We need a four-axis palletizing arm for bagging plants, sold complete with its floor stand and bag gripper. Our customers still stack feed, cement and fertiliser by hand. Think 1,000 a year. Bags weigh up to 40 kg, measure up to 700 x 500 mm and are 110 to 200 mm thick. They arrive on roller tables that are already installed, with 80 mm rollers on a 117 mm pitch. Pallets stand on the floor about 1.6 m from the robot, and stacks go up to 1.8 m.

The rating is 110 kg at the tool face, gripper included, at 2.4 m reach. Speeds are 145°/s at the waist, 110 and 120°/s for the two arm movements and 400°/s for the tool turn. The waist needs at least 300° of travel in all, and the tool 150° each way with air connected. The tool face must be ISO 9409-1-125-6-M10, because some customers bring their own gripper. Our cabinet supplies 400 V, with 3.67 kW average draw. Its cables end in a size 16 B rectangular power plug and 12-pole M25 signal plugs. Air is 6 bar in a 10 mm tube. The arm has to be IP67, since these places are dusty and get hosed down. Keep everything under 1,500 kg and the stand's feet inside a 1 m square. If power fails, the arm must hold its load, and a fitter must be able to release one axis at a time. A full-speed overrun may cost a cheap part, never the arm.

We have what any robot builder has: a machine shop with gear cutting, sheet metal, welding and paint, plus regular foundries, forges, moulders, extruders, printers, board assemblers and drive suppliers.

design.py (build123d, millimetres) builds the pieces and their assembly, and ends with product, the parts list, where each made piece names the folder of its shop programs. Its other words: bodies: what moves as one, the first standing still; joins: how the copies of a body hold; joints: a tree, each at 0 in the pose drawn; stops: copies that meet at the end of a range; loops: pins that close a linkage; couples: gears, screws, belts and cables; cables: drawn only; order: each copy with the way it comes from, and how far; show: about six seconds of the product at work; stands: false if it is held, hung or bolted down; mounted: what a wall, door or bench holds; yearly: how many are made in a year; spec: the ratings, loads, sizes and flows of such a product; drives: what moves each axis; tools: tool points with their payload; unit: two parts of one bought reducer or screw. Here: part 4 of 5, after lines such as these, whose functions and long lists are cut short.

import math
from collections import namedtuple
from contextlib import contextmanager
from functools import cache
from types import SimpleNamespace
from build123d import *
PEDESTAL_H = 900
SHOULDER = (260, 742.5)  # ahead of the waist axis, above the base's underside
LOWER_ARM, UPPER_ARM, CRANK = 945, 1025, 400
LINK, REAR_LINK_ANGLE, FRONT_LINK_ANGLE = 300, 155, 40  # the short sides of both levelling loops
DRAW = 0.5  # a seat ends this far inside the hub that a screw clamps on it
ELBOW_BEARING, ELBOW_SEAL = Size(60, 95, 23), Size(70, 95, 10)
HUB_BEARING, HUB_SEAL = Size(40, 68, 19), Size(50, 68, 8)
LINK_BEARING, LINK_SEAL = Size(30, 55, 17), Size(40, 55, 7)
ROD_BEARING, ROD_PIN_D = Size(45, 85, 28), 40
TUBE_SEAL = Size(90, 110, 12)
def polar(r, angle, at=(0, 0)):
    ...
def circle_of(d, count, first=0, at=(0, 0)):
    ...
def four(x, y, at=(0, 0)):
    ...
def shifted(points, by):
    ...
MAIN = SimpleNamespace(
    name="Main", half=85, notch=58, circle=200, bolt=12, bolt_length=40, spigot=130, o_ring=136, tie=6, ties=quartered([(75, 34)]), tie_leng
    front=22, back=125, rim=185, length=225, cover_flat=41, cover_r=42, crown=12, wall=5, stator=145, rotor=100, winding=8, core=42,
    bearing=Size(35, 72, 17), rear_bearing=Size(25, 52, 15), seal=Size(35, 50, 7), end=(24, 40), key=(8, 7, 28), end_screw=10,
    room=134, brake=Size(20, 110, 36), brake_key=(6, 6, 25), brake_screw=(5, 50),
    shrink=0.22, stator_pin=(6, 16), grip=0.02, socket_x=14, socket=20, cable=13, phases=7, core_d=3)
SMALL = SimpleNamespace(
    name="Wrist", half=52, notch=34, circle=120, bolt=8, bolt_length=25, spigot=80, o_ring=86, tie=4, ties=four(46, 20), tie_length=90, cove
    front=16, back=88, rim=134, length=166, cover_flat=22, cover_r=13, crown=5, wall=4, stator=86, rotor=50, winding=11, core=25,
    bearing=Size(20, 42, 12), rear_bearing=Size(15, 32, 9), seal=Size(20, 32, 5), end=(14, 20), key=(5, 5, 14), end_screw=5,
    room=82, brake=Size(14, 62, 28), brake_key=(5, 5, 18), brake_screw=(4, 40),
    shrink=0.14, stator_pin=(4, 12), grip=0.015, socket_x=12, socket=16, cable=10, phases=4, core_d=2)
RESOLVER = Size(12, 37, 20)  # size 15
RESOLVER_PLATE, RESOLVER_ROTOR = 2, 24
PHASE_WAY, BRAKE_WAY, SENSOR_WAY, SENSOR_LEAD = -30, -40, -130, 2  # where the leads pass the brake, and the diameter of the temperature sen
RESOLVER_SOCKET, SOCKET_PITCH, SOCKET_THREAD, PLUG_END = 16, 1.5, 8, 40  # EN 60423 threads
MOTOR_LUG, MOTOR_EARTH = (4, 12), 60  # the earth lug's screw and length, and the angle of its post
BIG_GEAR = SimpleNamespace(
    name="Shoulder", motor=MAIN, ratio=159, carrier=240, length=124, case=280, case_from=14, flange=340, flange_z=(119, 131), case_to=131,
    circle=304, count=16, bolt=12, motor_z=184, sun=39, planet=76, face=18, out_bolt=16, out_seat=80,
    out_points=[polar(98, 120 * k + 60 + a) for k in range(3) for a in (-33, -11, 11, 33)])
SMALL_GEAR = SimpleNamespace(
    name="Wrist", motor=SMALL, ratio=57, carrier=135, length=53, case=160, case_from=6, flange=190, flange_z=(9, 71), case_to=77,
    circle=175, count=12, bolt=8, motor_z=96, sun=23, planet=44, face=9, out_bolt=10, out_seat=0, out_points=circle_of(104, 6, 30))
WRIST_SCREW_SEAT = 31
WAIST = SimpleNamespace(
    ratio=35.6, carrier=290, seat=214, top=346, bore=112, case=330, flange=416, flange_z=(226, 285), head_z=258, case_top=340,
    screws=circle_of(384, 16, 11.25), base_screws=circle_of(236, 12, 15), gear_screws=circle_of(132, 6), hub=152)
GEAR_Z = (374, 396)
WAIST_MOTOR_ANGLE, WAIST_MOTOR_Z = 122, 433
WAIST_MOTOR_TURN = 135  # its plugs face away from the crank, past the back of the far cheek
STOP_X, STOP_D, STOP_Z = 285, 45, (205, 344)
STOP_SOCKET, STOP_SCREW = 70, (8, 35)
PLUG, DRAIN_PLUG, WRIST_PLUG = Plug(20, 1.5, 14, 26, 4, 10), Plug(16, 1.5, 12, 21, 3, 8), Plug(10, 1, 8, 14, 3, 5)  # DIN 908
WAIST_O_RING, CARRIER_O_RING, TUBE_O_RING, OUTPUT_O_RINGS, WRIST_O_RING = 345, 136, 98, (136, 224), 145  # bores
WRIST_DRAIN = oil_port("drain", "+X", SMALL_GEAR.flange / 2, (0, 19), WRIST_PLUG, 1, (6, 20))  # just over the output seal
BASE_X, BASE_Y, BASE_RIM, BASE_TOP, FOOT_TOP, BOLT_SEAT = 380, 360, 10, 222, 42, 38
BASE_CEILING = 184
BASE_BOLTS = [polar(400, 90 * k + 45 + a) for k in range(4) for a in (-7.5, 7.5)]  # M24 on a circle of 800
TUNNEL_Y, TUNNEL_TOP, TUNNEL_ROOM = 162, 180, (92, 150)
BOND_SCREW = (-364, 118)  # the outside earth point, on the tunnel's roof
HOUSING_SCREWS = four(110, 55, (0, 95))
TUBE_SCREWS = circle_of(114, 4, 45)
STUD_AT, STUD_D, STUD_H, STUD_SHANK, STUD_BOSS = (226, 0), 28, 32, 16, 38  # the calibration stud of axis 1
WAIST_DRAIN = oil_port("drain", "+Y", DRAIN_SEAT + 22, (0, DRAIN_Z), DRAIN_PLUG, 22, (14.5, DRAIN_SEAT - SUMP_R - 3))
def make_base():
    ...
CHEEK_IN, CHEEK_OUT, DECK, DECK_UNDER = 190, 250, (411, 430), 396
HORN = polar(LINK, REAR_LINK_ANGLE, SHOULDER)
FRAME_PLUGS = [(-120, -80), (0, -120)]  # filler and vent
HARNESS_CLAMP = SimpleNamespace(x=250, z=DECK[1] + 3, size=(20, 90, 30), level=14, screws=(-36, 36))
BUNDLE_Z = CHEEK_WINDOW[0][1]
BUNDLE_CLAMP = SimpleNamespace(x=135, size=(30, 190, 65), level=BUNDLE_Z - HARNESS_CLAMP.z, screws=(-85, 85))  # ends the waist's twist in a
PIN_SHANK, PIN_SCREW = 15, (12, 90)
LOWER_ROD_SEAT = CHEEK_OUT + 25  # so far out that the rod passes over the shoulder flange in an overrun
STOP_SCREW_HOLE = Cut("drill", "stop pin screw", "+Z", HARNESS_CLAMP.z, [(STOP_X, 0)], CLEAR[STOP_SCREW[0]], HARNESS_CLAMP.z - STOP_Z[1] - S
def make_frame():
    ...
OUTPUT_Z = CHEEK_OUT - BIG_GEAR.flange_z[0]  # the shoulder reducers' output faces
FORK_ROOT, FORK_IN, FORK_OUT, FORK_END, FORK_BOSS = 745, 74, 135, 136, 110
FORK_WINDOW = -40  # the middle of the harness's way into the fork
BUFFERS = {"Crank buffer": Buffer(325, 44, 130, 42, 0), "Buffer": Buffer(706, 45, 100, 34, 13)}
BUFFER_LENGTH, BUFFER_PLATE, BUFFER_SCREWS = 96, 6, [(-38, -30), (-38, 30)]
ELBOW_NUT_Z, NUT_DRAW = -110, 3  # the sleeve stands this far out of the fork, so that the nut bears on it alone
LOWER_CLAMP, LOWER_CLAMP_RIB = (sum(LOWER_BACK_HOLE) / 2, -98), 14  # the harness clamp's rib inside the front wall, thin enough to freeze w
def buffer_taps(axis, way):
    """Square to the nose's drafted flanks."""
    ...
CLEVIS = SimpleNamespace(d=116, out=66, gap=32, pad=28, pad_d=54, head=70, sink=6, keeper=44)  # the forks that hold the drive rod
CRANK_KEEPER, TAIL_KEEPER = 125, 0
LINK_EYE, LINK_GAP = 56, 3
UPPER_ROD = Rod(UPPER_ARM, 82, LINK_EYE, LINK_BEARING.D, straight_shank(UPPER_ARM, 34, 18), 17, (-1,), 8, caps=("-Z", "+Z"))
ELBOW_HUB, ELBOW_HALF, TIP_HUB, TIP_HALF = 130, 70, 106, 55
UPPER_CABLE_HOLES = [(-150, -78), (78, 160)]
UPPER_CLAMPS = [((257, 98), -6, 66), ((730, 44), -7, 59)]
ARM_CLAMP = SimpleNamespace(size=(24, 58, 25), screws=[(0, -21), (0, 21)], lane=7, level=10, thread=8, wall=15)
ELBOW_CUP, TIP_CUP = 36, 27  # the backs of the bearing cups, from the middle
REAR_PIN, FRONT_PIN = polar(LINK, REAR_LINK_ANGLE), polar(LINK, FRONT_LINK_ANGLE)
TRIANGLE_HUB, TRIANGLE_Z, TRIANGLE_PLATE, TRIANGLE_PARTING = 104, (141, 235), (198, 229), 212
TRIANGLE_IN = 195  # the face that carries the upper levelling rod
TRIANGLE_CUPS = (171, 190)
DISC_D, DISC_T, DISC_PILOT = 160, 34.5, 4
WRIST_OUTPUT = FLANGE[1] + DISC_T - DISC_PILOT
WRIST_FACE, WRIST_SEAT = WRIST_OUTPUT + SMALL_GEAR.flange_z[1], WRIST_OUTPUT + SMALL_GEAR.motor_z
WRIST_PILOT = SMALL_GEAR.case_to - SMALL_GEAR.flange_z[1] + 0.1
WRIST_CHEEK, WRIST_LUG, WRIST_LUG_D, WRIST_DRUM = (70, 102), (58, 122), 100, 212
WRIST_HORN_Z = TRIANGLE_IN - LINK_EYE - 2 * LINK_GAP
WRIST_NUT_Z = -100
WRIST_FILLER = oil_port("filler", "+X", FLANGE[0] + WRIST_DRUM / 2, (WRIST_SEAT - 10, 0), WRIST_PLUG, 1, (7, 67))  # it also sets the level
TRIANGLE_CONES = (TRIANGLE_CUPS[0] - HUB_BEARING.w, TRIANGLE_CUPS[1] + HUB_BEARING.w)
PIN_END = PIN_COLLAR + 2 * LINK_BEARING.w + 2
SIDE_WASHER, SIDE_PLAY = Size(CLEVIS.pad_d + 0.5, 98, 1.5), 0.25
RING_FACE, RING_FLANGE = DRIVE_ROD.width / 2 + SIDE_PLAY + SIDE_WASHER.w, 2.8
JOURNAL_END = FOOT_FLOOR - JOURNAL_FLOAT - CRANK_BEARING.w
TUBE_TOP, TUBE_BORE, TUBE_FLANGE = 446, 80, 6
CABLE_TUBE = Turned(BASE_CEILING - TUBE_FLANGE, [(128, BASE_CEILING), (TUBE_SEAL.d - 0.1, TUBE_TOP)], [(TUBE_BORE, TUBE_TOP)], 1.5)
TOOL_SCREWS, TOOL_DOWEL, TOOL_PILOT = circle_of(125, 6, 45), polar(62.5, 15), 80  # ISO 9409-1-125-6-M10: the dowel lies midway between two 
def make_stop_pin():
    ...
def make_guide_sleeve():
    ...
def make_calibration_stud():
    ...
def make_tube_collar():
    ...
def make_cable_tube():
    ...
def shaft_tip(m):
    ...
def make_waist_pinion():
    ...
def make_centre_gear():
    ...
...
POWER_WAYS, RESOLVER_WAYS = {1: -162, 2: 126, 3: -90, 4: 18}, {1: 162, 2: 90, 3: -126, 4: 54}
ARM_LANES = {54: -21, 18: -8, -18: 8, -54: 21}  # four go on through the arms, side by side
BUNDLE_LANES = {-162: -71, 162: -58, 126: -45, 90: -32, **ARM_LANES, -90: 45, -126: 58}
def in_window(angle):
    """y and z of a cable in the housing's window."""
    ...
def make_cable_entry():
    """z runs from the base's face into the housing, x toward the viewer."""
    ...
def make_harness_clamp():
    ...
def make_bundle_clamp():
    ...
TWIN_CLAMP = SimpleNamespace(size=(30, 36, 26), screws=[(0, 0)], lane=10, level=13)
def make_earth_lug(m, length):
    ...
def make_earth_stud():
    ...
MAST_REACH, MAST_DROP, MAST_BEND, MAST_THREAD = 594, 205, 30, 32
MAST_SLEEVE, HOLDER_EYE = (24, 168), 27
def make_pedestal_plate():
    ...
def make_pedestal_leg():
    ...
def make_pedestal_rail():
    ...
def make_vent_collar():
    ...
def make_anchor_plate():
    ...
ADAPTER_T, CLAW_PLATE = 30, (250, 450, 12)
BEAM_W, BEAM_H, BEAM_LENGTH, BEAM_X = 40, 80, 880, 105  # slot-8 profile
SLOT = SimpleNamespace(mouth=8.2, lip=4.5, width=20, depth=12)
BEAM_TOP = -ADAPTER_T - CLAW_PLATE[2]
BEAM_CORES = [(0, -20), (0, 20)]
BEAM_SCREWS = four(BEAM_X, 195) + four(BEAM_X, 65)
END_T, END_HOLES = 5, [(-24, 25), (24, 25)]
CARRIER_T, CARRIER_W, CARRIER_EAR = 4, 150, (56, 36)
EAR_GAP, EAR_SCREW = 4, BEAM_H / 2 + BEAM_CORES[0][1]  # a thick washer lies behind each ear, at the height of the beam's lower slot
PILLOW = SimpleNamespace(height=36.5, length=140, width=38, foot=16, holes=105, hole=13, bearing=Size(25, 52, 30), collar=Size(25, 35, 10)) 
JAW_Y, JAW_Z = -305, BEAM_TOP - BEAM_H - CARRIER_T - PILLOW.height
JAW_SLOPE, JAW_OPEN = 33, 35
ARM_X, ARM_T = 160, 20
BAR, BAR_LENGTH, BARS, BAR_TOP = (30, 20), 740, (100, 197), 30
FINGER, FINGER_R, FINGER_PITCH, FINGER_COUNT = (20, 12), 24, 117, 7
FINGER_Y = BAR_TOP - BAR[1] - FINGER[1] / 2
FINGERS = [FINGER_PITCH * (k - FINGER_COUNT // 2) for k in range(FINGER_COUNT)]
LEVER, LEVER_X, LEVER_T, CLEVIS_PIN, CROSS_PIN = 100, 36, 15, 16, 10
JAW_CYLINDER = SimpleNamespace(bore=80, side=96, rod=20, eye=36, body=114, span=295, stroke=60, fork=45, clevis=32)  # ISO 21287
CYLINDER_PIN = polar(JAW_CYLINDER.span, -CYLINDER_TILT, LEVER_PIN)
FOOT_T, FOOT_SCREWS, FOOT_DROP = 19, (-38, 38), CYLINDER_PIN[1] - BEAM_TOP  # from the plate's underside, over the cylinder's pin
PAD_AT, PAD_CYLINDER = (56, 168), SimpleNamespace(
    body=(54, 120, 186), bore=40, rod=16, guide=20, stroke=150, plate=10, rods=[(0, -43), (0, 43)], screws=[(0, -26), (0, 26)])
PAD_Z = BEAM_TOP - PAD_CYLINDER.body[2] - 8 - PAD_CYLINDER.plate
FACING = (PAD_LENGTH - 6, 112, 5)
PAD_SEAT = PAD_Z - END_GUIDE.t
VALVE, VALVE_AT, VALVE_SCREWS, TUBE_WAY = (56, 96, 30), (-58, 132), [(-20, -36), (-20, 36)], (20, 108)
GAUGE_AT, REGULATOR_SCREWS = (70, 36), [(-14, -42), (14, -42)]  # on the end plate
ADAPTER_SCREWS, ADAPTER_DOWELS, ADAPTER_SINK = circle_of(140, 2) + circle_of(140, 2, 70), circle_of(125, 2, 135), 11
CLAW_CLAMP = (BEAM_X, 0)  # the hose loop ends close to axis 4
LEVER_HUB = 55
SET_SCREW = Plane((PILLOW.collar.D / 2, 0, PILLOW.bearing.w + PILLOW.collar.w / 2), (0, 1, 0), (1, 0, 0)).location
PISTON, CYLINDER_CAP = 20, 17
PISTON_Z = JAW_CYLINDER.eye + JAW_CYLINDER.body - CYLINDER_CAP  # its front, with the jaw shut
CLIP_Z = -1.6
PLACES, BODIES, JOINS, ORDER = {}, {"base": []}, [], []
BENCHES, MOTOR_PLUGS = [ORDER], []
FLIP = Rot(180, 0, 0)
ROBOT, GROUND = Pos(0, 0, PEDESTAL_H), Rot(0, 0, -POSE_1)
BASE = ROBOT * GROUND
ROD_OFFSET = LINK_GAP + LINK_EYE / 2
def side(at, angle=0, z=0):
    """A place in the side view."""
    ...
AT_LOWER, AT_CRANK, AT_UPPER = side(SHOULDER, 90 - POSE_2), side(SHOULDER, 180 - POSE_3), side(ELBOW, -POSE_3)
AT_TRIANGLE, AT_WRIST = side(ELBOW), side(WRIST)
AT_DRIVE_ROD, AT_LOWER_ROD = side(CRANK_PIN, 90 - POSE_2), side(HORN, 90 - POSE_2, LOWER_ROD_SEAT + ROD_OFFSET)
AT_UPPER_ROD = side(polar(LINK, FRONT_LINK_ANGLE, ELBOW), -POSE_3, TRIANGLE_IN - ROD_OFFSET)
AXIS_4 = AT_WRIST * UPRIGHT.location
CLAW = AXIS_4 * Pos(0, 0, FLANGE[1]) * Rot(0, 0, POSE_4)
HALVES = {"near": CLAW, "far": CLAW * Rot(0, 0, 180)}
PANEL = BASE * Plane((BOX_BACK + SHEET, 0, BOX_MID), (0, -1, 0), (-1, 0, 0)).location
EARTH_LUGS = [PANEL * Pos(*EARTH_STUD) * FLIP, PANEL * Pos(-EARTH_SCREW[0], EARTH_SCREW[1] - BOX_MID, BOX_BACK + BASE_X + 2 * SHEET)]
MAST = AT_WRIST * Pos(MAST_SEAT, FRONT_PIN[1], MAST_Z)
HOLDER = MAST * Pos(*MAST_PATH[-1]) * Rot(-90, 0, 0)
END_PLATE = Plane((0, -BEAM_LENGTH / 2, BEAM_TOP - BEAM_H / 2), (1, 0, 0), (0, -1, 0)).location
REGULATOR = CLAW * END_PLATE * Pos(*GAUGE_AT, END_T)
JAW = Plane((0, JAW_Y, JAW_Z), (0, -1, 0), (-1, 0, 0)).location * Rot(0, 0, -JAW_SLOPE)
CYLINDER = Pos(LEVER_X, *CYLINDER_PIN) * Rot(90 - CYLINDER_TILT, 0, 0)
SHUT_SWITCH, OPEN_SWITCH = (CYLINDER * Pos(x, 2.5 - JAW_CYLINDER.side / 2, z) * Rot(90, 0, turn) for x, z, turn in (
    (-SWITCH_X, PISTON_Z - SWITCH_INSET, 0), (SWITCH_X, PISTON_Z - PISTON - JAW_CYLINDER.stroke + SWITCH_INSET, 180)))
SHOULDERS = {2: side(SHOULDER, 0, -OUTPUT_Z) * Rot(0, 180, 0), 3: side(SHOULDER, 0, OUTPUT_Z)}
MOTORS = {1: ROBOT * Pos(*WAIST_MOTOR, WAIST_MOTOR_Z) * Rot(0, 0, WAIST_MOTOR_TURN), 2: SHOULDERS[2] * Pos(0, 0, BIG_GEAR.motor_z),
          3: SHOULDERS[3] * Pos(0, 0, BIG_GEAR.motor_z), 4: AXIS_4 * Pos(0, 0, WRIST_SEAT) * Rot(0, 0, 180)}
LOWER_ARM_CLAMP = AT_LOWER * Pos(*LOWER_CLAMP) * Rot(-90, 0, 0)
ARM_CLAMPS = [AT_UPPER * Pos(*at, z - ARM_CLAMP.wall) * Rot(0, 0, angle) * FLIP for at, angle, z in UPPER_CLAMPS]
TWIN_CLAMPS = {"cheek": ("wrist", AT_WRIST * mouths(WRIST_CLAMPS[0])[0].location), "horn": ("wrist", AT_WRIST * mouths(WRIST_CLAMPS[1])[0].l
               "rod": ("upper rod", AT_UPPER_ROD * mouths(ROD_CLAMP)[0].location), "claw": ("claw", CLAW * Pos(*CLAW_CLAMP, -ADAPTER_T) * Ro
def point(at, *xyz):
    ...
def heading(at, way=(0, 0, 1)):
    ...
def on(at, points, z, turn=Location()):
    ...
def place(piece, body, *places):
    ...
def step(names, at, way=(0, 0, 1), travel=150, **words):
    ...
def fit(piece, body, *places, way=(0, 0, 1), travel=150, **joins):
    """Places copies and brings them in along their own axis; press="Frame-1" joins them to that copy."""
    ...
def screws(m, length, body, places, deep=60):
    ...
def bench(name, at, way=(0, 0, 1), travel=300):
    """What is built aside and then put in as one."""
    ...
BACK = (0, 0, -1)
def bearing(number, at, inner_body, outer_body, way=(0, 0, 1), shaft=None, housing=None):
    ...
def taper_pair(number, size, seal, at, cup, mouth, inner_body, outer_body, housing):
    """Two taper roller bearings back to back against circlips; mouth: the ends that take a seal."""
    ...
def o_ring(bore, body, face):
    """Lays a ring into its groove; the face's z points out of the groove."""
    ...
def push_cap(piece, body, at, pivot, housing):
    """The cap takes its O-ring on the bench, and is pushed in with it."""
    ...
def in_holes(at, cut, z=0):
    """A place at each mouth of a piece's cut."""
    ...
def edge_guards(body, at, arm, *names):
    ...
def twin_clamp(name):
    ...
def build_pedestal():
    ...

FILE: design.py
def build_waist():
    with bench("waist", ROBOT):
        frame = fit("Frame", "frame", ROBOT)
        fit("Seal 90x110", "frame", ROBOT * Pos(0, 0, DECK[0] + 2 + TUBE_SEAL.w) * FLIP, travel=200, press=frame)
        o_ring(WAIST_O_RING, "frame", ROBOT * Pos(0, 0, WAIST.flange_z[1]) * FLIP)
        with bench("waist reducer", ROBOT, BACK):
            geared = ROBOT * Rot(0, 0, WAIST_MOTOR_ANGLE)
            step(place("Waist reducer case", "frame", ROBOT) + place("Waist reducer carrier", "base", BASE) + place("Waist reducer input", "centre gear", geared), ROBOT)
            fit("Centre gear", "centre gear", geared)
            screws(8, 25, "centre gear", on(geared, WAIST.gear_screws, GEAR_Z[1] - 9))
        screws(16, 55, "frame", on(ROBOT, WAIST.screws, WAIST.head_z, FLIP))
        fit("Stop pin", "frame", ROBOT * Pos(STOP_X, 0), way=BACK, travel=200)
        fit("Button screw M{}x{}".format(*STOP_SCREW), "frame", *in_holes(ROBOT, STOP_SCREW_HOLE))
        with bench("base", BASE, BACK):
            base = fit("Base", "base", BASE)
            fit("Calibration stud", "base", BASE * Pos(*STUD_AT, BASE_TOP), press=base)
            fit("Washer 8 large", "base", BASE * Pos(*BOND_SCREW, TUNNEL_TOP))
            screws(8, 16, "base", [BASE * Pos(*BOND_SCREW, TUNNEL_TOP + 2)])
            fit("Drain plug", "base", *in_holes(BASE, WAIST_DRAIN[1]))
            o_ring(CARRIER_O_RING, "base", BASE * Pos(0, 0, WAIST.seat))
            o_ring(TUBE_O_RING, "base", BASE * Pos(0, 0, BASE_CEILING) * FLIP)
        screws(16, 55, "base", on(BASE, WAIST.base_screws, BASE_CEILING, FLIP))
        tube = fit("Cable tube", "base", BASE, way=BACK, travel=460)
        screws(6, 16, "base", on(BASE, TUBE_SCREWS, CABLE_TUBE.start, FLIP))
        for end in (Pos(0, 0, TUBE_TOP), Pos(0, 0, CABLE_TUBE.start) * FLIP):
            fit("Tube collar", "base", BASE * end, travel=250, press=tube)
    for seat in on(BASE, BASE_BOLTS, BOLT_SEAT):
        fit("Washer 24", "base", seat)
        fit("Base bolt", "base", seat * Pos(0, 0, 4))
    fit("Oil plug", "frame", *on(ROBOT, FRAME_PLUGS, DECK[1] - 2))
    clamp = ROBOT * Pos(HARNESS_CLAMP.x, 0, HARNESS_CLAMP.z)
    fit("Harness clamp", "frame", clamp)
    screws(6, 40, "frame", on(clamp, [(0, y) for y in HARNESS_CLAMP.screws], HARNESS_CLAMP.size[2]))
    clamp = ROBOT * Pos(BUNDLE_CLAMP.x, 0, HARNESS_CLAMP.z)
    fit("Bundle clamp", "frame", clamp)
    screws(8, 80, "frame", on(clamp, [(0, y) for y in BUNDLE_CLAMP.screws], BUNDLE_CLAMP.size[2]))
    build_motor(1, MAIN, "frame", None, WAIST_MOTOR_ANGLE - WAIST_MOTOR_TURN)


def build_motor(axis, m, body, gear, turn=0):
    at, rotor = MOTORS[axis], f"rotor {axis}"
    spin, (front, rear) = at * Rot(0, 0, turn), (("6207", "6205") if m is MAIN else ("6004", "6002"))
    o_ring(m.o_ring, body, at)
    with bench(f"motor {axis}", at):
        shield = fit(f"{m.name} front shield", body, at)
        inner_ring = bearing(front, at * Pos(0, 0, m.front - m.bearing.w), rotor, body, housing=shield)
        fit(f"Circlip {m.bearing.D}", body, at * Pos(0, 0, m.front), snap=shield)
        with bench(f"rotor {axis}", at):  # pressed in against a sleeve under the inner ring, before the seal is there
            shaft = fit(f"{m.name} motor shaft", rotor, spin, press=inner_ring)
            fit(f"{m.name} rotor", rotor, spin, travel=200, press=shaft)
            bearing(rear, at * Pos(0, 0, m.back), rotor, body, shaft=shaft)
            fit(f"{m.name} brake key", rotor, spin, way=(1, 0, 0))
        fit(f"Seal {m.seal.d}x{m.seal.D}", body, at * Pos(0, 0, m.front - m.bearing.w - 1) * FLIP, press=shield)
        with bench(f"stator {axis}", at):
            housing = fit(f"{m.name} motor housing", body, at)
            fit(f"{m.name} stator", body, at, press=housing)
            fit("Dowel {}x{}".format(*m.stator_pin), body, *in_holes(at, *housing_cuts(m), -m.stator_pin[1]), press=housing)
        fit(f"{m.name} wave spring", body, at * Pos(0, 0, m.back + m.rear_bearing.w))
        fit(f"{m.name} rear shield", body, at)
        screws(m.tie, m.tie_length, body, on(at, m.ties, m.tie + 3, FLIP))
        brake = place(f"{m.name} brake", body, at) + place(f"{m.name} brake disc", rotor, spin)
        step(brake, at)
        resolver = place(f"{m.name} resolver", body, at) + place(f"{m.name} resolver rotor", rotor, spin * Pos(0, 0, resolver_z(m)))
        step(resolver, at)
        for piece, z in (("Washer 5 thick", 0), ("Lock washer 5", 2), ("Button screw M5x12", 3.8)):
            fit(piece, rotor, spin * Pos(0, 0, resolver_z(m) + RESOLVER.w + z))
        screws(*m.brake_screw, body, on(at, brake_screws(m), resolver_z(m) + RESOLVER_PLATE))
        fit("Motor earth lug", body, at * motor_lug(m))
        screws(MOTOR_LUG[0], 10, body, [at * motor_lug(m) * Pos(0, 0, LUG_T)])
        o_ring(cover_o_ring(m), body, at * Pos(0, 0, m.rim))
        fit(f"{m.name} motor cover", body, at)
        screws(m.tie, m.cover_screw, body, on(at, m.ties, cover_seat(m)))
        seats = {name: at * Pos(x, 1 - m.half, socket_z(m)) * Rot(90, 0, 30) for name, x, _ in motor_sockets(m)}
        MOTOR_PLUGS.extend((name, body, seat, fit(f"{name} socket", body, seat)) for name, seat in seats.items())
        fit(f"{m.name} key", rotor, spin, way=(1, 0, 0))
        if gear:
            fit(f"{gear.name} input gear", rotor, spin, way=BACK)
            screws(m.end_screw, 30 if m is MAIN else 25, rotor, [spin * Pos(0, 0, input_nose(gear)) * FLIP])
        else:
            fit("Waist pinion", rotor, spin, way=BACK)
            fit("Washer 10 large", rotor, spin * Pos(0, 0, shaft_tip(m)) * FLIP)
            screws(m.end_screw, 20, rotor, [spin * Pos(0, 0, shaft_tip(m) - 2.5) * FLIP])


def build_housing():
    with bench("connector housing", PANEL):
        wall = fit("Housing wall", "base", BASE)
        fit("Housing lid", "base", BASE * Pos(0, 0, BOX_Z[1]), weld=wall)  # TIG corner welds
        fit("Housing lid", "base", BASE * Pos(0, 0, BOX_Z[0] - SHEET), way=BACK, weld=wall)
        rim = fit("Housing rim", "base", PANEL * Pos(0, 0, -GASKET_GAP - RIM_T), weld=wall)
        JOINS.extend([rim, f"Housing lid-{k}", "weld"] for k in (1, 2))
        fit("Cable entry", "base", PANEL * Pos(0, -BOX_MID, BOX_BACK + BASE_X + SHEET), travel=260, snap=wall)
    screws(8, 16, "base", on(PANEL, shifted(HOUSING_SCREWS, (0, -BOX_MID)), BOX_BACK + BASE_X + 2 * SHEET))
    fit("Earth lug", "base", EARTH_LUGS[1], travel=260)
    screws(5, 12, "base", [EARTH_LUGS[1] * Pos(0, 0, LUG_T)])
    fit("Housing gasket", "base", PANEL * Pos(0, 0, -GASKET_GAP), glue=rim)
    with bench("connector plate", PANEL):
        plate = fit("Connector plate", "base", PANEL)
        fit("Earth stud", "base", EARTH_LUGS[0], weld=plate)
        fit("Earth lug", "base", EARTH_LUGS[0])
        fit("Nut M5", "base", EARTH_LUGS[0] * Pos(0, 0, LUG_T))
        fit("Clinch nut M4", "base", *on(PANEL, POWER_SCREWS, 0, FLIP), press=plate)
        posts = board_holes(MEASURING_BOARD, MEASURING_AT) + board_holes(BRAKE_BOARD, BRAKE_BOARD_AT) + shifted(BATTERY_SCREWS, BATTERY_AT)
        fit("Standoff", "base", *on(PANEL, posts, 0, FLIP), weld=plate)
        fit("Socket gasket", "base", PANEL * Pos(*POWER_AT, SHEET))
        socket = PANEL * Pos(*POWER_AT, PANEL_FACE)
        step(place("Power socket", "base", socket) + place("Socket lid", "base", socket * Pos(*SOCKET_LID.hinge) * Rot(SOCKET_LID.slope, 0, 0)), socket)
        flap_open = {"Socket lid-1": [0, 0, 60]}
        for piece, z in (("Sealing washer 4", 0), ("Screw M4x12", SEALING_WASHERS[4].w)):
            step(place(piece, "base", *on(socket, POWER_HOLES, 4 + z)), PANEL, aside=flap_open)
        for piece, d, points in (("Signal socket", SIGNAL_D, SIGNAL_AT), ("Air inlet", AIR_D, [AIR_AT]), ("Brake button", BUTTON_D, BUTTONS)):
            fit(f"Panel seal {d}", "base", *on(PANEL, points, SHEET))
            fit(piece, "base", *on(PANEL, points, PANEL_FACE))
            fit(f"Panel nut M{d}", "base", *on(PANEL, points, 0, FLIP))
        fit("Button guard", "base", PANEL * Pos(0, 0, SHEET))
        fit("Sealing washer 4", "base", *on(PANEL, GUARD_SCREWS, 0, FLIP))
        screws(4, 10, "base", on(PANEL, GUARD_SCREWS, -SEALING_WASHERS[4].w, FLIP))
        for piece, at in (("Measuring board", MEASURING_AT), ("Brake release board", BRAKE_BOARD_AT), ("Battery", BATTERY_AT)):
            fit(piece, "base", PANEL * Pos(*at, -STANDOFF) * FLIP)
        screws(3, 6, "base", on(PANEL, posts, -STANDOFF - BOARD_T, FLIP))
    fit("Sealing washer 5", "base", *on(PANEL, PLATE_SCREWS, SHEET))
    fit("Button screw M5x12", "base", *on(PANEL, PLATE_SCREWS, SHEET + SEALING_WASHERS[5].w))
    step(place("Power plug", "base", socket), socket, aside=flap_open)
    JOINS.append(["Power plug-1", "Power socket-1", "press"])
    for k, at in enumerate(on(PANEL, SIGNAL_AT, PANEL_FACE), 1):
        fit("Signal plug", "base", at, press=f"Signal socket-{k}")


def end_buffers(body, at, taps):
    for tap in taps:
        fit("End buffer", body, *in_holes(at, tap), travel=60)


def build_shoulder():
    g, outputs = BIG_GEAR, ((2, "lower arm", AT_LOWER * Pos(0, 0, -OUTPUT_Z) * FLIP), (3, "crank", AT_CRANK * Pos(0, 0, OUTPUT_Z)))
    with bench("lower arm", side(SHOULDER, 35), (1, 0, 0), 600):  # hoisted in between the lugs
        arm = fit("Lower arm", "lower arm", AT_LOWER)
        for name, b in BUFFERS.items():
            seat = AT_LOWER * Pos(b.x, b.seat) * Rot(-90, 0, 0)
            fit(name, "lower arm", seat)
            screws(8, 20, "lower arm", on(seat, BUFFER_SCREWS, BUFFER_PLATE))
        fit("Harness clamp", "lower arm", LOWER_ARM_CLAMP, travel=220)
        screws(6, 40, "lower arm", on(LOWER_ARM_CLAMP, [(0, y) for y in HARNESS_CLAMP.screws], HARNESS_CLAMP.size[2]), 160)
        edge_guards("lower arm", AT_LOWER, arm, "Shoulder", "Fork", "Back")
        end_buffers("lower arm", AT_LOWER, buffer_taps(2, -1))
        with bench("crank", AT_CRANK):
            crank = fit("Crank", "crank", AT_CRANK)
            journal = fit("Crank journal", "crank", AT_CRANK, way=BACK, press=crank)
            bearing("6012", AT_CRANK * Pos(0, 0, JOURNAL_END), "crank", "lower arm", BACK, journal)
            end_buffers("crank", AT_CRANK, buffer_taps(3, 1))
        for _, body, output in outputs:
            for bore in OUTPUT_O_RINGS:
                o_ring(bore, body, output)
    for axis, body, output in outputs:
        at = SHOULDERS[axis]
        step(place("Shoulder reducer case", "frame", at) + place("Shoulder reducer carrier", body, output), at, travel=250)
        screws(g.out_bolt, 100, body, on(output, g.out_points, g.out_seat))
        with bench(f"flange {axis}", at):
            fit("Shoulder flange", "frame", at)
            o_ring(FLANGE_O_RING, "frame", at * Pos(0, 0, FLANGE_Z[0]) * FLIP)
            fit("Oil plug", "frame", *on(at, FLANGE_PLUGS, FLANGE_Z[2]))
        screws(g.bolt, 45, "frame", on(at, FLANGE_SCREWS, FLANGE_Z[1] - FLANGE_SINK))
        build_motor(axis, MAIN, "frame", g)
    for axis in (1, 2, 3):
        screws(MAIN.bolt, MAIN.bolt_length, "frame", on(MOTORS[axis], circle_of(MAIN.circle, 4, 45), MAIN.front), MAIN.length)


def build_upper_arm():
    with bench("upper arm", AT_LOWER, (1, 0, 0)):
        arm = fit("Upper arm", "upper arm", AT_UPPER)
        for at, ((x, y), _, _) in zip(ARM_CLAMPS, UPPER_CLAMPS):
            way_out = [(0, 0, -30), (sum(UPPER_CABLE_HOLES[1]) / 2 - x, UPPER_CLAMPS[0][0][1] - y, 0), (0, -260, 0)]
            BENCHES[-1].append({"put": place("Arm clamp", "upper arm", at), "path": [heading(AT_UPPER, move) for move in way_out]})
            fit("Button screw M8x40", "upper arm", *on(at, ARM_CLAMP.screws, -ARM_CLAMP.wall, FLIP))
        edge_guards("upper arm", AT_UPPER, arm, "Elbow", "Hose", "Wrist")
        taper_pair("32012", ELBOW_BEARING, ELBOW_SEAL, AT_UPPER, ELBOW_CUP, (-ELBOW_HALF, ELBOW_HALF), "lower arm", "upper arm", arm)
        taper_pair("32008", HUB_BEARING, HUB_SEAL, AT_WRIST, TIP_CUP, (-TIP_HALF, TIP_HALF), "wrist", "upper arm", arm)
    fit("Elbow shaft", "lower arm", AT_TRIANGLE, travel=300, press="Lower arm-1")  # drawn in by a hollow jack on its own thread
    fit("Elbow sleeve", "lower arm", AT_TRIANGLE, way=BACK)
    fit("Lock nut M60", "lower arm", AT_TRIANGLE * Pos(0, 0, ELBOW_NUT_Z) * FLIP)
    fit("Elbow cap", "lower arm", AT_TRIANGLE * Pos(0, 0, -FORK_OUT) * FLIP, press="Lower arm-1")
    ends = (("crank", "Crank-1", AT_CRANK * Pos(CRANK, 0), CRANK_KEEPER), ("upper arm", arm, AT_UPPER * Pos(-CRANK, 0), TAIL_KEEPER))
    with bench("drive rod", AT_CRANK, (1, 0, 0)):
        rod = fit("Drive rod", "drive rod", AT_DRIVE_ROD)
        for k, (body, _, at, _) in enumerate(ends, 1):
            bearing("22209", at * Pos(0, 0, -ROD_BEARING.w / 2), body, "drive rod", housing=rod)
            for end in (at, at * FLIP):
                fit("Circlip 85", "drive rod", end * Pos(0, 0, ROD_BEARING.w / 2), snap=rod)
                fit("Side washer", body, end * Pos(0, 0, RING_FACE - SIDE_WASHER.w))
                fit("Thrust ring", body, end, press=f"Bearing 22209 inner-{k}")
    for body, fork, at, keeper in ends:
        fit("Rod pin", body, at, press=fork)
        fit("Washer 8 large", body, at * Pos(*polar(CLEVIS.keeper, keeper), CLEVIS.out))
        fit("Button screw M8x16", body, at * Pos(*polar(CLEVIS.keeper, keeper), CLEVIS.out + 2))


def build_wrist():
    g, output = SMALL_GEAR, CLAW * Pos(0, 0, DISC_T - DISC_PILOT)
    with bench("wrist", AT_UPPER, (1, 0, 0)):
        housing = fit("Wrist housing", "wrist", AT_WRIST)
        o_ring(WRIST_O_RING, "wrist", AXIS_4 * Pos(0, 0, WRIST_FACE + WRIST_PILOT) * FLIP)
        at = AXIS_4 * Pos(0, 0, WRIST_OUTPUT)
        step(place("Wrist reducer case", "wrist", at) + place("Wrist reducer carrier", "claw", output), at, BACK)
        screws(g.bolt, 55, "wrist", on(at, circle_of(g.circle, g.count, 15), WRIST_SCREW_SEAT, FLIP))
        fit("Wrist oil plug", "wrist", *in_holes(AT_WRIST, WRIST_FILLER[1]), *in_holes(at, WRIST_DRAIN[1]))
        build_motor(4, SMALL, "wrist", g)
        screws(SMALL.bolt, SMALL.bolt_length, "wrist", on(MOTORS[4], circle_of(SMALL.circle, 4, 45), SMALL.front), SMALL.length)
        twin_clamp("cheek")
        twin_clamp("horn")
        tool_disc = fit("Tool disc", "claw", CLAW, way=BACK)
        screws(g.out_bolt, 35, "claw", on(CLAW, g.out_points, 12, FLIP))
        fit("Dowel 10x20", "claw", CLAW * Pos(*TOOL_DOWEL, -10), way=BACK, press=tool_disc)
    fit("Wrist shaft", "wrist", AT_WRIST, travel=260, press=housing)
    fit("Wrist sleeve", "wrist", AT_WRIST, way=BACK)
    fit("Lock nut M40", "wrist", AT_WRIST * Pos(0, 0, WRIST_NUT_Z) * FLIP)
    push_cap("Hub cap", "wrist", AT_WRIST * Pos(0, 0, -WRIST_LUG[1]) * FLIP, "wrist pivot", housing)


def build_levelling():
    pins = {"horn": ("frame", "Frame-1", side(HORN, 0, LOWER_ROD_SEAT)), "rear": ("triangle", "Triangle-1", AT_TRIANGLE * Pos(*REAR_PIN, LOWER_ROD_SEAT)),
            "front": ("triangle", "Triangle-1", AT_TRIANGLE * Pos(*FRONT_PIN, TRIANGLE_IN) * FLIP),
            "wrist": ("wrist", "Wrist housing-1", AT_WRIST * Pos(*FRONT_PIN, WRIST_HORN_Z))}
    rods = {"upper rod": ("Upper levelling rod", AT_UPPER_ROD, ("front", "wrist")), "lower rod": ("Lower levelling rod", AT_LOWER_ROD, ("horn", "rear"))}

    def press_pins(*names):
        for body, seat, at in (pins[name] for name in names):
            fit("Levelling pin", body, at, press=seat)

    def hang(name):
        piece, at, ends = rods[name]
        with bench(name, at):
            rod = fit(piece, name, at)
            if name == "upper rod":
                twin_clamp("rod")
            for body, _, pin in (pins[end] for end in ends):
                taper_pair("32006", LINK_BEARING, LINK_SEAL, pin * Pos(0, 0, ROD_OFFSET), 1, (-LINK_EYE / 2,), body, name, rod)

    press_pins("horn", "wrist")
    hang("upper rod")
    with bench("triangle", AT_TRIANGLE):
        link, middle = fit("Triangle", "triangle", AT_TRIANGLE), sum(TRIANGLE_CUPS) / 2
        taper_pair("32008", HUB_BEARING, HUB_SEAL, AT_TRIANGLE * Pos(0, 0, middle), TRIANGLE_CUPS[1] - middle, (TRIANGLE_Z[0] + 1 - middle,), "lower arm", "triangle", link)
        press_pins("rear", "front")
    fit("Lock nut M40", "lower arm", AT_TRIANGLE * Pos(0, 0, TRIANGLE_CONES[1]))
    push_cap("Hub cap", "triangle", AT_TRIANGLE * Pos(0, 0, TRIANGLE_Z[1]), "triangle hub", link)
    hang("lower rod")
    for name, (piece, _, ends) in rods.items():
        for end in ends:
            body, _, at = pins[end]
            fit("Shim", body, at * Pos(0, 0, PIN_END - DRAW))  # picked to give the bearings their preload
            fit("Washer 12 large", body, at * Pos(0, 0, PIN_END))
            screws(*PIN_SCREW, body, [at * Pos(0, 0, PIN_END + 3)])
            push_cap("Link cap", name, at * Pos(0, 0, LINK_GAP + LINK_EYE), f"{end} pin", f"{piece}-1")
    with bench("mast", MAST, (1, 0, 0), 100):
        mast = fit("Hose mast", "wrist", MAST)
        fit("Nut M12", "wrist", MAST * Rot(0, 90, 0), way=BACK, travel=40)
    fit("Hose holder", "wrist", HOLDER, way=BACK, travel=180, press=mast)
    tie = place("Cable tie", "upper rod", AT_UPPER_ROD * Plane.YZ.offset(UPPER_ARM / 2).location)
    ORDER.append({"put": tie, "in_place": "tied"})
    JOINS.append([*tie, "Upper levelling rod-1", "tie"])


def clevis_pin(piece, body, at, turn):
    pin = fit(piece, body, at, travel=60)
    fit("Pin clip", body, at * Pos(0, 0, CLIP_Z) * Rot(0, 0, turn), way=(-1, 0, 0), travel=70, snap=pin)

def build_jaw(name, half):
    jaw, at = f"{name} jaw", half * JAW
    under = four(BEAM_X, PILLOW.holes / 2, (0, JAW_Y))
    fit("Slot nut", "claw", *on(half, under, BEAM_TOP - BEAM_H + SLOT.lip, FLIP), way=(0, 1, 0), travel=220)
    ears = [half * Pos(way * (BEAM_X + BEAM_W / 2), JAW_Y, BEAM_TOP - BEAM_H + EAR_SCREW) * Rot(0, way * 90, 0) for way in (1, -1)]
    fit("Slot nut", "claw", *[ear * Pos(0, 0, -SLOT.lip) for ear in ears], way=(0, -1, 0), travel=220)
    fit("Cylinder foot", "claw", half * Pos(LEVER_X - ARM_T / 2, CYLINDER_PIN[0], BEAM_TOP) * Plane.YZ.location, way=(0, -1, 0))
    screws(8, 30, "claw", on(half, [(LEVER_X, CYLINDER_PIN[0] + y) for y in FOOT_SCREWS], BEAM_TOP - FOOT_T, FLIP))
    barrel, rod = place("Jaw cylinder", f"{name} barrel", half * CYLINDER) + place("Jaw piston rod", f"{name} piston", half * CYLINDER)
    step([barrel, rod, *place("Cylinder switch", f"{name} barrel", half * SHUT_SWITCH, half * OPEN_SWITCH)], half * CYLINDER, (0, -1, 0))
    clevis_pin("Foot pin", f"{name} barrel", half * CYLINDER * Pos(JAW_CYLINDER.fork / 2, 0) * Rot(0, -90, 0), 90)
    fit("Bearing carrier", "claw", half * Pos(0, JAW_Y, BEAM_TOP - BEAM_H), way=BACK)
    for ear in ears:
        fit("Washer 8 thick", "claw", ear, way=(0, -1, 0))
        fit("Button screw M8x16", "claw", ear * Pos(0, 0, EAR_GAP + CARRIER_T))
    with bench(jaw, half, BACK):
        shaft = fit("Rocking shaft", jaw, at)
        fit("Jaw lever", jaw, at * Pos(0, 0, -LEVER_X - LEVER_T / 2), way=BACK, travel=200)
        fit("Dowel 10x55", jaw, at * Pos(LEVER_HUB / 2, 0, -LEVER_X) * Rot(0, -90, 0), press=shaft)
        for way in (1, -1):
            seat = at * Pos(0, 0, way * BEAM_X) * Rot(0, 0, JAW_SLOPE)
            ring = seat * Rot(90 - 90 * way, 0, 0) * Pos(0, 0, -PILLOW.bearing.w / 2)
            step(place("Pillow block", "claw", seat) + place("Pillow block ring", jaw, ring), at, (0, 0, way))
            fit("Set screw M6x5", jaw, ring * SET_SCREW, travel=40)
            fit("Jaw arm", jaw, at * Pos(0, 0, way * ARM_X - ARM_T / 2), way=(0, 0, way))
            fit("Dowel 10x50", jaw, at * Pos(23, 0, way * ARM_X) * Rot(0, -90, 0), press=shaft)
        fit("Finger bar", jaw, *[at * Pos(x, BAR_TOP - BAR[1] / 2) for x in BARS], way=(0, -1, 0))
        screws(8, 35, jaw, [at * Pos(x, BAR_TOP - BAR[1], z) * Rot(90, 0, 0) for x in BARS for z in (-ARM_X, ARM_X)])
        fit("Finger", jaw, *[at * Pos(0, 0, z) for z in FINGERS], way=(0, -1, 0))
        fit("Button screw M8x30", jaw, *[at * Pos(x, FINGER_Y - FINGER[1] / 2, z) * Rot(90, 0, 0) for x in BARS for z in FINGERS], travel=60)
    for seat in on(half, under, JAW_Z + PILLOW.height - PILLOW.foot, FLIP):
        fit("Washer 8 thick", "claw", seat, travel=90)
        screws(8, 35, "claw", [seat * Pos(0, 0, 4)])
    clevis_pin("Clevis pin", f"{name} piston", half * CYLINDER * Pos(JAW_CYLINDER.clevis / 2, 0, JAW_CYLINDER.span) * Rot(0, -90, 0), -90)


def build_claw():
    fit("Claw beam", "claw", *[CLAW * Pos(x, 0, BEAM_TOP - BEAM_H / 2) * Rot(90, 0, 0) for x in (-BEAM_X, BEAM_X)])
    fit("Slot nut", "claw", *on(CLAW, BEAM_SCREWS, BEAM_TOP - SLOT.lip), way=(0, 1, 0), travel=700)
    fit("Claw plate", "claw", CLAW * Pos(0, 0, BEAM_TOP))
    screws(8, 22, "claw", on(CLAW, BEAM_SCREWS, -ADAPTER_T))
    fit("Valve block", "claw", CLAW * Pos(*VALVE_AT, -ADAPTER_T))
    screws(8, 25, "claw", on(CLAW, shifted(VALVE_SCREWS, VALVE_AT), BEAM_TOP, FLIP))
    twin_clamp("claw")
    for name, half in HALVES.items():
        build_jaw(name, half)
    for name, half in HALVES.items():
        at = half * Pos(*PAD_AT, BEAM_TOP)
        step(place("Pad cylinder", "claw", at) + place("Pad slide", f"{name} pad", at), at, BACK)
        screws(8, 25, "claw", on(at, PAD_CYLINDER.screws, CLAW_PLATE[2]))
        fit("End guide", f"{name} pad", half * Pos(0, PAD_AT[1], PAD_Z), way=BACK)
        pad = fit("Clamp pad", f"{name} pad", half * Pos(0, PAD_AT[1], PAD_SEAT), way=BACK)
        fit("Pad facing", f"{name} pad", half * Pos(0, PAD_AT[1], PAD_SEAT - SHEET - FACING[2]), way=BACK, glue=pad)
        fit("Button screw M8x16", f"{name} pad", *on(half, shifted(PAD_CYLINDER.screws, PAD_AT), PAD_SEAT - SHEET, FLIP))
        fit("End plate", "claw", half * END_PLATE)
        fit("Button screw M8x20", "claw", *on(half * END_PLATE, four(BEAM_X, BEAM_CORES[1][1]), END_T))
    fit("Air regulator", "claw", REGULATOR)
    fit("Button screw M5x12", "claw", *on(REGULATOR, shifted(REGULATOR_SCREWS, (-14, 0)), -END_T, FLIP), travel=40)


def mount_claw():
    adapter = fit("Claw adapter", "claw", CLAW, way=BACK)
    screws(10, 35, "claw", on(CLAW, TOOL_SCREWS, ADAPTER_SINK - ADAPTER_T, FLIP))
    fit("Dowel 10x20", "claw", *on(CLAW, ADAPTER_DOWELS, -ADAPTER_T - 10), way=BACK, press=adapter)
    with bench("claw", CLAW, BACK):
        build_claw()
    screws(10, 30, "claw", on(CLAW, ADAPTER_SCREWS, BEAM_TOP, FLIP), 120)


def plug_motors():
    for name, body, seat, socket in MOTOR_PLUGS:
        fit(f"{name} plug", body, seat, travel=40, press=socket)
    MOTOR_PLUGS.clear()


build_pedestal()
build_waist()
plug_motors()
build_housing()
build_shoulder()
build_upper_arm()
build_wrist()
build_levelling()
plug_motors()
mount_claw()


# ---------------------------------------------------------------- cables and hoses
CABLES = []
DARK, LIGHT_GREY, AIR_BLUE = "#26282b plastic", "#d9dad2 plastic", "#2c4f9e plastic"


def cable(d, finish, *legs, sweep=7):
    """Lays a cable round the corners of its legs (body, place, points), with bends of up to sweep diameters."""
    knots = [(body, (at * Pos(*p)).position) for body, at, points in legs for p in points]
    runs = [b - a for (_, a), (_, b) in zip(knots, knots[1:])]
    ways = [run.normalized() for run in runs]
    turns = [0, *(math.tan(math.radians(a.get_angle(b)) / 2) for a, b in zip(ways, ways[1:])), 0]
    room = [(run.length - 0.6) / max(a + b, 1e-6) for run, a, b in zip(runs, turns, turns[1:])]
    through = [(*knots[0], ways[0])]
    for k, (body, corner) in enumerate(knots[1:-1]):
        setback = max(turns[k + 1] * min(sweep * d, *room[k:k + 2]), 0.2)
        through += [(body, corner - ways[k] * setback, ways[k]), (body, corner + ways[k + 1] * setback, ways[k + 1])]
    through.append((*knots[-1], ways[-1]))
    CABLES.append({"d": d, "finish": finish, "through": [[body, [round(v, 2) for v in at], [round(v, 4) for v in way]] for body, at, way in through]})


def on_board(middle, header, rise):
    """Out of a header on one of the connector plate's boards."""
    return "base", PANEL * Pos(*middle, -STANDOFF) * FLIP, [(*header, BOARD_T), (*header, rise)]


def behind_plate(at, depth, rise):
    return "base", PANEL, [(*at, PANEL_FACE - depth), (*at, -rise)]


def backward(leg):
    return *leg[:2], leg[2][::-1]


def through_waist(angle):
    """Round a loop that lets the connector plate come off, through the base's tunnel, up the cable tube, where the harness twists, and in a bow to the bundle clamp."""
    (x, y), (lane, level) = polar(HARNESS_R, angle), in_window(angle)
    far, first = lane / 2 + math.copysign(150, lane), 112 if angle in RESOLVER_WAYS.values() else 92
    loop = [(BOX_BACK + first, far, level), (-BASE_X - 58, far, level), (-BASE_X - 58, lane, level), (-BASE_X - 14, lane, level), (20 - BASE_X, lane, level)]
    bow = [(x, y, TUBE_TOP - 12), (x, y, BUNDLE_Z - 0.8 * min(x, 0)), *[(BUNDLE_CLAMP.x + at, -BUNDLE_LANES[angle], BUNDLE_Z) for at in (-45, -15, 15)]]
    return ("base", BASE, loop), ("base", ROBOT, [(x, y, level), (x, y, CABLE_TUBE.start)]), ("frame", ROBOT, bow)


def into_motor(axis, m, power, approach):
    x, y = m.socket_x if power else -m.socket_x, 1 - m.half - PLUG_END
    return "wrist" if axis == 4 else "frame", MOTORS[axis], [(x, y - approach, socket_z(m)), (x, y, socket_z(m))]


def clamped(body, at, c, lane, before=25, after=25):
    """Straight through a clamp; lane is 1 for its thick line and -1 for its thin one."""
    half = c.size[0] / 2
    return body, at, [(x, lane * c.lane, c.level) for x in (-half - before, -half, half, half + after)]


def through_arms(angle):
    """Through the frame's clamp and an S of slack under the shoulder, through the lower arm's clamp, and round a loop in the fork that the elbow draws out."""
    z, low, rise = ARM_LANES[angle], HARNESS_CLAMP.z + HARNESS_CLAMP.level, 63
    slack = [(168, BUNDLE_Z, z)] + [(x, low + k * rise, z) for x, k in ((216, 0), (350, 0), (350, 1), (215, 1), (215, 2), (398, 2))]
    held = [(LOWER_CLAMP[0] + x, LOWER_CLAMP[1] + HARNESS_CLAMP.level) for x in (-35, 35)]
    loop = [(795, FORK_WINDOW), (795, 40), (860, 40), (860, -82)]
    return (*through_waist(angle), ("frame", side((0, 0)), slack),
            ("lower arm", AT_LOWER, [(x, y, z) for x, y in ((95, -178), (160, -160), (230, -95), *held, (620, -45), *loop)]))


def wire_motor(axis, m, power):
    d, lane, angle = (m.cable, 1, POWER_WAYS[axis]) if power else (RESOLVER_CABLE, -1, RESOLVER_WAYS[axis])
    contact = (POWER_AT[0] + 6, POWER_AT[1] + {1: 27, 2: 9, 3: -9, 4: -27}[axis])
    start = behind_plate(contact, 14, 60) if power else on_board(MEASURING_AT, RESOLVER_HEADERS[axis], 50)
    end = into_motor(axis, m, power, 46 if axis == 1 else 65)
    if axis == 1:  # out of the far cheek's window and back along its outside, where no link swings
        x, (*plug, _) = 203 - 8 * lane, point(MOTORS[axis], *end[2][0])
        way = [*through_waist(angle), ("frame", ROBOT, [(*p, BUNDLE_Z) for p in ((x, -BUNDLE_LANES[angle]), (x, plug[1]), plug)])]
    elif axis == 4:
        way = [*through_arms(angle), ("upper arm", AT_UPPER, [(135, 62, ARM_LANES[angle])]),
               *[clamped("upper arm", at, ARM_CLAMP, lane) for at in ARM_CLAMPS], ("upper arm", AT_UPPER, [(835, 27 - 6 * lane, -5), (950, 2 - 6 * lane, -112)]),
               ("wrist", AT_WRIST, [(0, -8 * lane, -170)]), clamped(*TWIN_CLAMPS["cheek"], TWIN_CLAMP, lane)]
    else:
        out = 1 if axis == 3 else -1
        x = SHOULDER[0] + m.socket_x * lane * out
        way = [*through_waist(angle), ("frame", side((0, 0)), [(x, BUNDLE_Z, BUNDLE_LANES[angle]), (x, BUNDLE_Z, out * 370)])]
    cable(d, LIGHT_GREY if axis < 4 else DARK, start, *way, end)


def wire_inside(axis, m):
    """From the sockets to winding, earth screw, brake, resolver and temperature sensor, with slack to lift the cover."""
    body, at, z, gap = "wrist" if axis == 4 else "frame", MOTORS[axis], socket_z(m), math.hypot(*lead_hole(m))
    x, y, high, low, r = m.socket_x, 1 - m.half + SOCKET_THREAD, z + 3, z - 4, 0.78 * gap
    loop = [(x, y), (x, -r), (-r, -r), (-r, r), (r, r), lead_hole(m)]
    cable(m.phases, "orange plastic", (body, at, [*[(*p, high) for p in loop], (*lead_hole(m), stack(m)[1] + m.winding)]), sweep=3.2)
    cable(m.core_d, "#9ab528 plastic", (body, at, [(x - 3, y, low), (x - 3, -r, low), (*polar(r, -30), low), (*polar(r, 5), low)]),
          (body, at * motor_lug(m), [(0, MOTOR_LUG[1] + 6, 3), (0, MOTOR_LUG[1], 3)]), sweep=4)
    cable(m.core_d, "red plastic", (body, at, [(x + 3, y, low), (x + 3, -0.9 * gap, low), (*polar(gap, BRAKE_WAY), low), (*polar(gap, BRAKE_WAY), brake_z(m) + 22),
                                              (*polar(m.brake.D / 2, BRAKE_WAY), brake_z(m) + 12)]), sweep=4)
    cable(m.core_d + 1, DARK, (body, at, [(-x, y, low), (-x, -r, low), (*polar(r, 205), low), (*polar(r + 4, 170), low), (*polar(RESOLVER.D / 2, 150), low)]), sweep=4)
    sensor = lead_hole(m, SENSOR_WAY)
    cable(SENSOR_LEAD, "white plastic", (body, at, [(-x - 4, y, low), (-x - 4, 5 - m.room / 2, low), (*sensor, low), (*sensor, stack(m)[1] + m.winding)]), sweep=4)


def wire_housing():
    for lug, y, loop in zip(EARTH_LUGS, (-34, 34), ([], [(-60, 70, -70), (-60, 70, -150)])):
        end = "base", lug, [(0, LUG_LENGTH + 15, 30), (0, LUG_LENGTH + 15, 3), (0, LUG_LENGTH, 3)]
        cable(LEAD, "#9ab528 plastic", behind_plate((POWER_AT[0] - 10, POWER_AT[1] + y), 14, 30), ("base", PANEL, loop), end)
    cable(6, DARK, behind_plate((POWER_AT[0] - 10, POWER_AT[1] + 10), 14, 45), backward(on_board(BRAKE_BOARD_AT, BRAKE_FEED_HEADER, 45)))
    cable(6, DARK, on_board(BRAKE_BOARD_AT, BRAKE_HEADER, 45), backward(behind_plate((POWER_AT[0] - 10, POWER_AT[1] - 20), 14, 45)))
    cable(5, DARK, behind_plate(SIGNAL_AT[0], 14, 85), backward(on_board(MEASURING_AT, LINE_HEADER, 75)))
    for colour, pole in (("red", -1), ("black", 1)):
        out = *on_board(BATTERY_AT, (0, 0), 0)[:2], [(-BATTERY[0] / 2, 8 * pole, 12), (-BATTERY[0], 8 * pole, 12)]
        cable(2, f"{colour} plastic", out, backward(on_board(MEASURING_AT, (BATTERY_HEADER[0] + 1.25 * pole, BATTERY_HEADER[1]), 28)))
    for button, (axis, header) in zip(BUTTONS, BUTTON_HEADERS.items()):
        cable(LEAD, DARK, behind_plate(button, 22, 38 + 5 * axis), backward(on_board(BRAKE_BOARD_AT, header, 30 + 5 * axis)))
    for d, finish, (x, y), plug, out in ((24, "#7d8288 plastic", POWER_AT, 112, 60), *[(9, LIGHT_GREY, at, 62, 22 + 14 * k) for k, at in enumerate(SIGNAL_AT)]):  # to the floor duct
        floor = d / 2 - PEDESTAL_H - BOX_MID
        cable(d, finish, ("base", PANEL, [(x, y, PANEL_FACE + plug), (x, y, plug + 5 * d), (x, floor, out), (x - 400, floor, out)]), sweep=4.5)


def to_claw(angle, lane):
    """Out of the upper arm, along the levelling rod and the mast, and from the holder's eye in a free loop that lets the claw make half a turn each way."""
    seat, apart, eye = -UPPER_ROD.half - 6, 5 * lane, MAST_REACH - HOLDER_EYE - 5 * lane
    return (*through_arms(angle), ("upper arm", AT_UPPER, [(120, 20, ARM_LANES[angle]), (110 + 2 * apart, 109 - lane, 12), (110 + 2 * apart, 109 - lane, 105)]),
            ("triangle", AT_TRIANGLE, [(*polar(LINK - 20 - 2 * apart, 41 - lane), 105)]),
            clamped(*TWIN_CLAMPS["rod"], TWIN_CLAMP, lane),
            ("upper rod", AT_UPPER_ROD, [(x, -apart, z) for x, z in ((260, seat), (UPPER_ARM - 220, seat), (UPPER_ARM - 70, -108))]),
            clamped(*TWIN_CLAMPS["horn"], TWIN_CLAMP, lane, 20, 35),
            ("wrist", MAST, [(120, -12 - apart, -6), (380, 22 - apart, 0), (490, -15 - apart, 0), (eye, -90, 0), (eye, -150, 0), (eye, -215, 0)]),
            ("claw", CLAW, [(460, -170, 120 - 1.5 * apart), (260, -400 + 2 * apart, 45), (CLAW_CLAMP[0] + 2 * apart, -340 + 2 * apart, 15)]),
            backward(clamped(*TWIN_CLAMPS["claw"], TWIN_CLAMP, lane, 45, 75)))


def pipe_claw():
    deck, (vx, vy), port = -ADAPTER_T, VALVE_AT, BEAM_TOP + 13
    back, level = -BEAM_LENGTH / 2 - END_T, deck + TWIN_CLAMP.level
    cable(HOSE, AIR_BLUE, behind_plate(AIR_AT, 18, 80), *to_claw(-18, 1),
          ("claw", CLAW, [(185, 60, level), (185, -120, level), (68, -280, port + 4), (68, back, port)]), sweep=14)
    cable(CLAW_CABLE, LIGHT_GREY, behind_plate(SIGNAL_AT[1], 14, 60), *to_claw(-54, -1),
          ("claw", CLAW, [(90, PAD_AT[1], level), (vx + VALVE[0] / 2, PAD_AT[1], level)]), sweep=20)
    cable(HOSE, AIR_BLUE, ("claw", CLAW, [(44, back, port), (44, -330, deck + 6), (10, -170, deck + 6), (-90, -70, deck + 6), (-90, 5, deck + 6),
                                          (vx - 12, 58, deck + 8), (vx - 12, vy - VALVE[1] / 2, deck + 8)]))
    c, face, low = JAW_CYLINDER, vx + VALVE[0] / 2, CYLINDER_PIN[1] - JAW_CYLINDER.side / 2 - 14
    for (name, half), lanes in zip(HALVES.items(), ((-4, -12, -19), (4, 12, 19))):
        barrel = f"{name} barrel"
        for lane, z, x in zip(lanes, (c.eye + CYLINDER_CAP / 2, PISTON_Z + CYLINDER_CAP / 2), (TUBE_WAY[0] - lanes[0], TUBE_WAY[0])):
            y = TUBE_WAY[1] + lane
            cable(AIR_TUBE, AIR_BLUE, ("claw", CLAW, [(face, y, deck + 14), (x, y, deck + 14), (x, y, low)]),
                  (barrel, half * CYLINDER, [(0, -c.side / 2 - 30, z), (0, -c.side / 2, z)]), sweep=3.5)
        y = TUBE_WAY[1] + lanes[2]
        cable(LEAD, DARK, ("claw", CLAW, [(face, y, deck + 8), (TUBE_WAY[0], y, deck + 8), (TUBE_WAY[0], y, low)]),
              (barrel, half * SHUT_SWITCH, [(0, -55, 24), (0, -30, 3), (0, -15, 3)]))
        x, y = TUBE_WAY[0] + 12, TUBE_WAY[1] - 8 + lanes[0]
        cable(LEAD, DARK, ("claw", CLAW, [(face, y, deck + 22), (x, y, deck + 22), (x, y, low - 10)]),
              (barrel, half * OPEN_SWITCH, [(0, 40, 30), (0, -40, 30), (0, -40, 3), (0, -15, 3)]))
    for k, (_, y) in enumerate(shifted(PAD_CYLINDER.rods, PAD_AT)):
        x, z = PAD_AT[0], deck + 16
        near = [(face, y + 3, z)] if k == 0 else [(vx + 16, vy + VALVE[1] / 2, z), (vx + 16, y, z)]
        far = [(vx - VALVE[0] / 2, vy + 12 * k, z), (-110 - 8 * k, vy + 12 * k, z), (-110 - 8 * k, -y, z)]
        for start, way in ((near, 1), (far, -1)):
            cable(AIR_TUBE, AIR_BLUE, ("claw", CLAW, [*start, (way * x, way * y, z), (way * x, way * y, BEAM_TOP)]), sweep=3.3)


for motor_axis, motor_size in enumerate((MAIN, MAIN, MAIN, SMALL), 1):
    wire_motor(motor_axis, motor_size, True)
    wire_motor(motor_axis, motor_size, False)
    wire_inside(motor_axis, motor_size)
wire_housing()
pipe_claw()


def copies(name, piece):
    return [at * piece for at in PLACES[name]]


if __name__ == "__main__":
    assembly = Compound(children=[
        *copies("Anchor plate", make_anchor_plate()),  # Anchor plate
        *copies("Pedestal leg", make_pedestal_leg()),  # Pedestal leg
        *copies("Pedestal rail", make_pedestal_rail()),  # Pedestal rail
        *copies("Pedestal plate", make_pedestal_plate()),  # Pedestal plate
        *copies("Vent collar", make_vent_collar()),  # Vent collar
        *copies("Guide sleeve", make_guide_sleeve()),  # Guide sleeve
        *copies("Frame", make_frame()),  # Frame
        *copies("Seal 90x110", make_seal(TUBE_SEAL)),  # Seal 90x110
        *copies("O-ring 345", make_o_ring(345)),  # O-ring 345
        *copies("Waist reducer case", make_waist_case()),  # Waist reducer case
        *copies("Waist reducer carrier", make_waist_carrier()),  # Waist reducer carrier
        *copies("Waist reducer input", make_waist_input()),  # Waist reducer input
        *copies("Centre gear", make_centre_gear()),  # Centre gear
        *copies("Screw M8x25", make_screw(8, 25)),  # Screw M8x25
        *copies("Screw M16x55", make_screw(16, 55)),  # Screw M16x55
        *copies("Stop pin", make_stop_pin()),  # Stop pin
        *copies("Button screw M8x35", make_button_screw(*STOP_SCREW)),  # Button screw M8x35
        *copies("Base", make_base()),  # Base
        *copies("Calibration stud", make_calibration_stud()),  # Calibration stud
        *copies("Drain plug", make_oil_plug(DRAIN_PLUG)),  # Drain plug
        *copies("O-ring 136", make_o_ring(136)),  # O-ring 136
        *copies("O-ring 98", make_o_ring(98)),  # O-ring 98
        *copies("Cable tube", make_cable_tube()),  # Cable tube
        *copies("Tube collar", make_tube_collar()),  # Tube collar
        *copies("Screw M6x16", make_screw(6, 16)),  # Screw M6x16
        *copies("Washer 24", make_washer(25, 44, 4)),  # Washer 24
        *copies("Base bolt", make_base_bolt()),  # Base bolt
        *copies("Oil plug", make_oil_plug(PLUG)),  # Oil plug
        *copies("Harness clamp", make_harness_clamp()),  # Harness clamp
        *copies("Bundle clamp", make_bundle_clamp()),  # Bundle clamp
        *copies("Screw M8x80", make_screw(8, 80)),  # Screw M8x80
        *copies("Screw M6x40", make_screw(6, 40)),  # Screw M6x40
        *copies("Main front shield", make_main_front_shield()),  # Main front shield
        *copies("Seal 35x50", make_seal(MAIN.seal)),  # Seal 35x50
        *copies("Main motor shaft", make_main_motor_shaft()),  # Main motor shaft
        *copies("Main rotor", make_rotor(MAIN)),  # Main rotor
        *copies("Bearing 6207 inner", make_inner_ring(MAIN.bearing)),  # Bearing 6207 inner
        *copies("Bearing 6207 outer", make_outer_ring(MAIN.bearing)),  # Bearing 6207 outer
        *copies("Bearing 6205 inner", make_inner_ring(MAIN.rear_bearing)),  # Bearing 6205 inner
        *copies("Bearing 6205 outer", make_outer_ring(MAIN.rear_bearing)),  # Bearing 6205 outer
        *copies("Circlip 72", make_circlip(72)),  # Circlip 72
        *copies("Main brake key", make_key(MAIN, brake=True)),  # Main brake key
        *copies("Main motor housing", make_main_motor_housing()),  # Main motor housing
        *copies("Main stator", make_stator(MAIN)),  # Main stator
        *copies("Dowel 6x16", make_dowel(*MAIN.stator_pin)),  # Dowel 6x16
        *copies("Main wave spring", make_wave_spring(MAIN.rear_bearing)),  # Main wave spring
        *copies("Main rear shield", make_main_rear_shield()),  # Main rear shield
        *copies("Main brake", make_brake(MAIN)),  # Main brake
        *copies("Main brake disc", make_brake_disc(MAIN)),  # Main brake disc
        *copies("Main resolver", make_resolver(MAIN)),  # Main resolver
        *copies("Main resolver rotor", make_resolver_rotor()),  # Main resolver rotor
        *copies("Washer 5 thick", make_washer(5.3, 15, 2)),  # Washer 5 thick
        *copies("Lock washer 5", make_washer(5.4, 9, 1.8)),  # Lock washer 5
        *copies("Button screw M5x12", make_button_screw(5, 12)),  # Button screw M5x12
        *copies("Screw M5x50", make_screw(5, 50)),  # Screw M5x50
        *copies("Main motor cover", make_main_motor_cover()),  # Main motor cover
        *copies("Screw M6x130", make_screw(6, 130)),  # Screw M6x130
        *copies("Motor earth lug", make_earth_lug(*MOTOR_LUG)),  # Motor earth lug
        *copies("Main power socket", make_motor_socket(MAIN.socket)),  # Main power socket
        *copies("Main power plug", make_motor_plug(MAIN.socket)),  # Main power plug
        *copies("Wrist power socket", make_motor_socket(SMALL.socket)),  # Wrist power socket
        *copies("Wrist power plug", make_motor_plug(SMALL.socket)),  # Wrist power plug
        *copies("Resolver socket", make_motor_socket(RESOLVER_SOCKET)),  # Resolver socket
        *copies("Resolver plug", make_motor_plug(RESOLVER_SOCKET)),  # Resolver plug
        *copies("Main key", make_key(MAIN)),  # Main key
        *copies("Waist pinion", make_waist_pinion()),  # Waist pinion
        *copies("Washer 10 large", make_washer(10.5, 30, 2.5)),  # Washer 10 large
        *copies("Screw M10x20", make_screw(10, 20)),  # Screw M10x20
        *copies("Housing wall", make_housing_wall()),  # Housing wall
        *copies("Housing rim", make_housing_rim()),  # Housing rim
        *copies("Housing gasket", make_housing_gasket()),  # Housing gasket
        *copies("Housing lid", make_housing_lid()),  # Housing lid
        *copies("Cable entry", make_cable_entry()),  # Cable entry
        *copies("Screw M8x16", make_screw(8, 16)),  # Screw M8x16
        *copies("Earth lug", make_earth_lug(5, LUG_LENGTH)),  # Earth lug
        *copies("Screw M5x12", make_screw(5, 12)),  # Screw M5x12
        *copies("Connector plate", make_connector_plate()),  # Connector plate
        *copies("Earth stud", make_earth_stud()),  # Earth stud
        *copies("Nut M5", make_nut(5, 8, 4.7)),  # Nut M5
        *copies("Clinch nut M4", make_clinch_nut(4, 5.4, 7.9)),  # Clinch nut M4
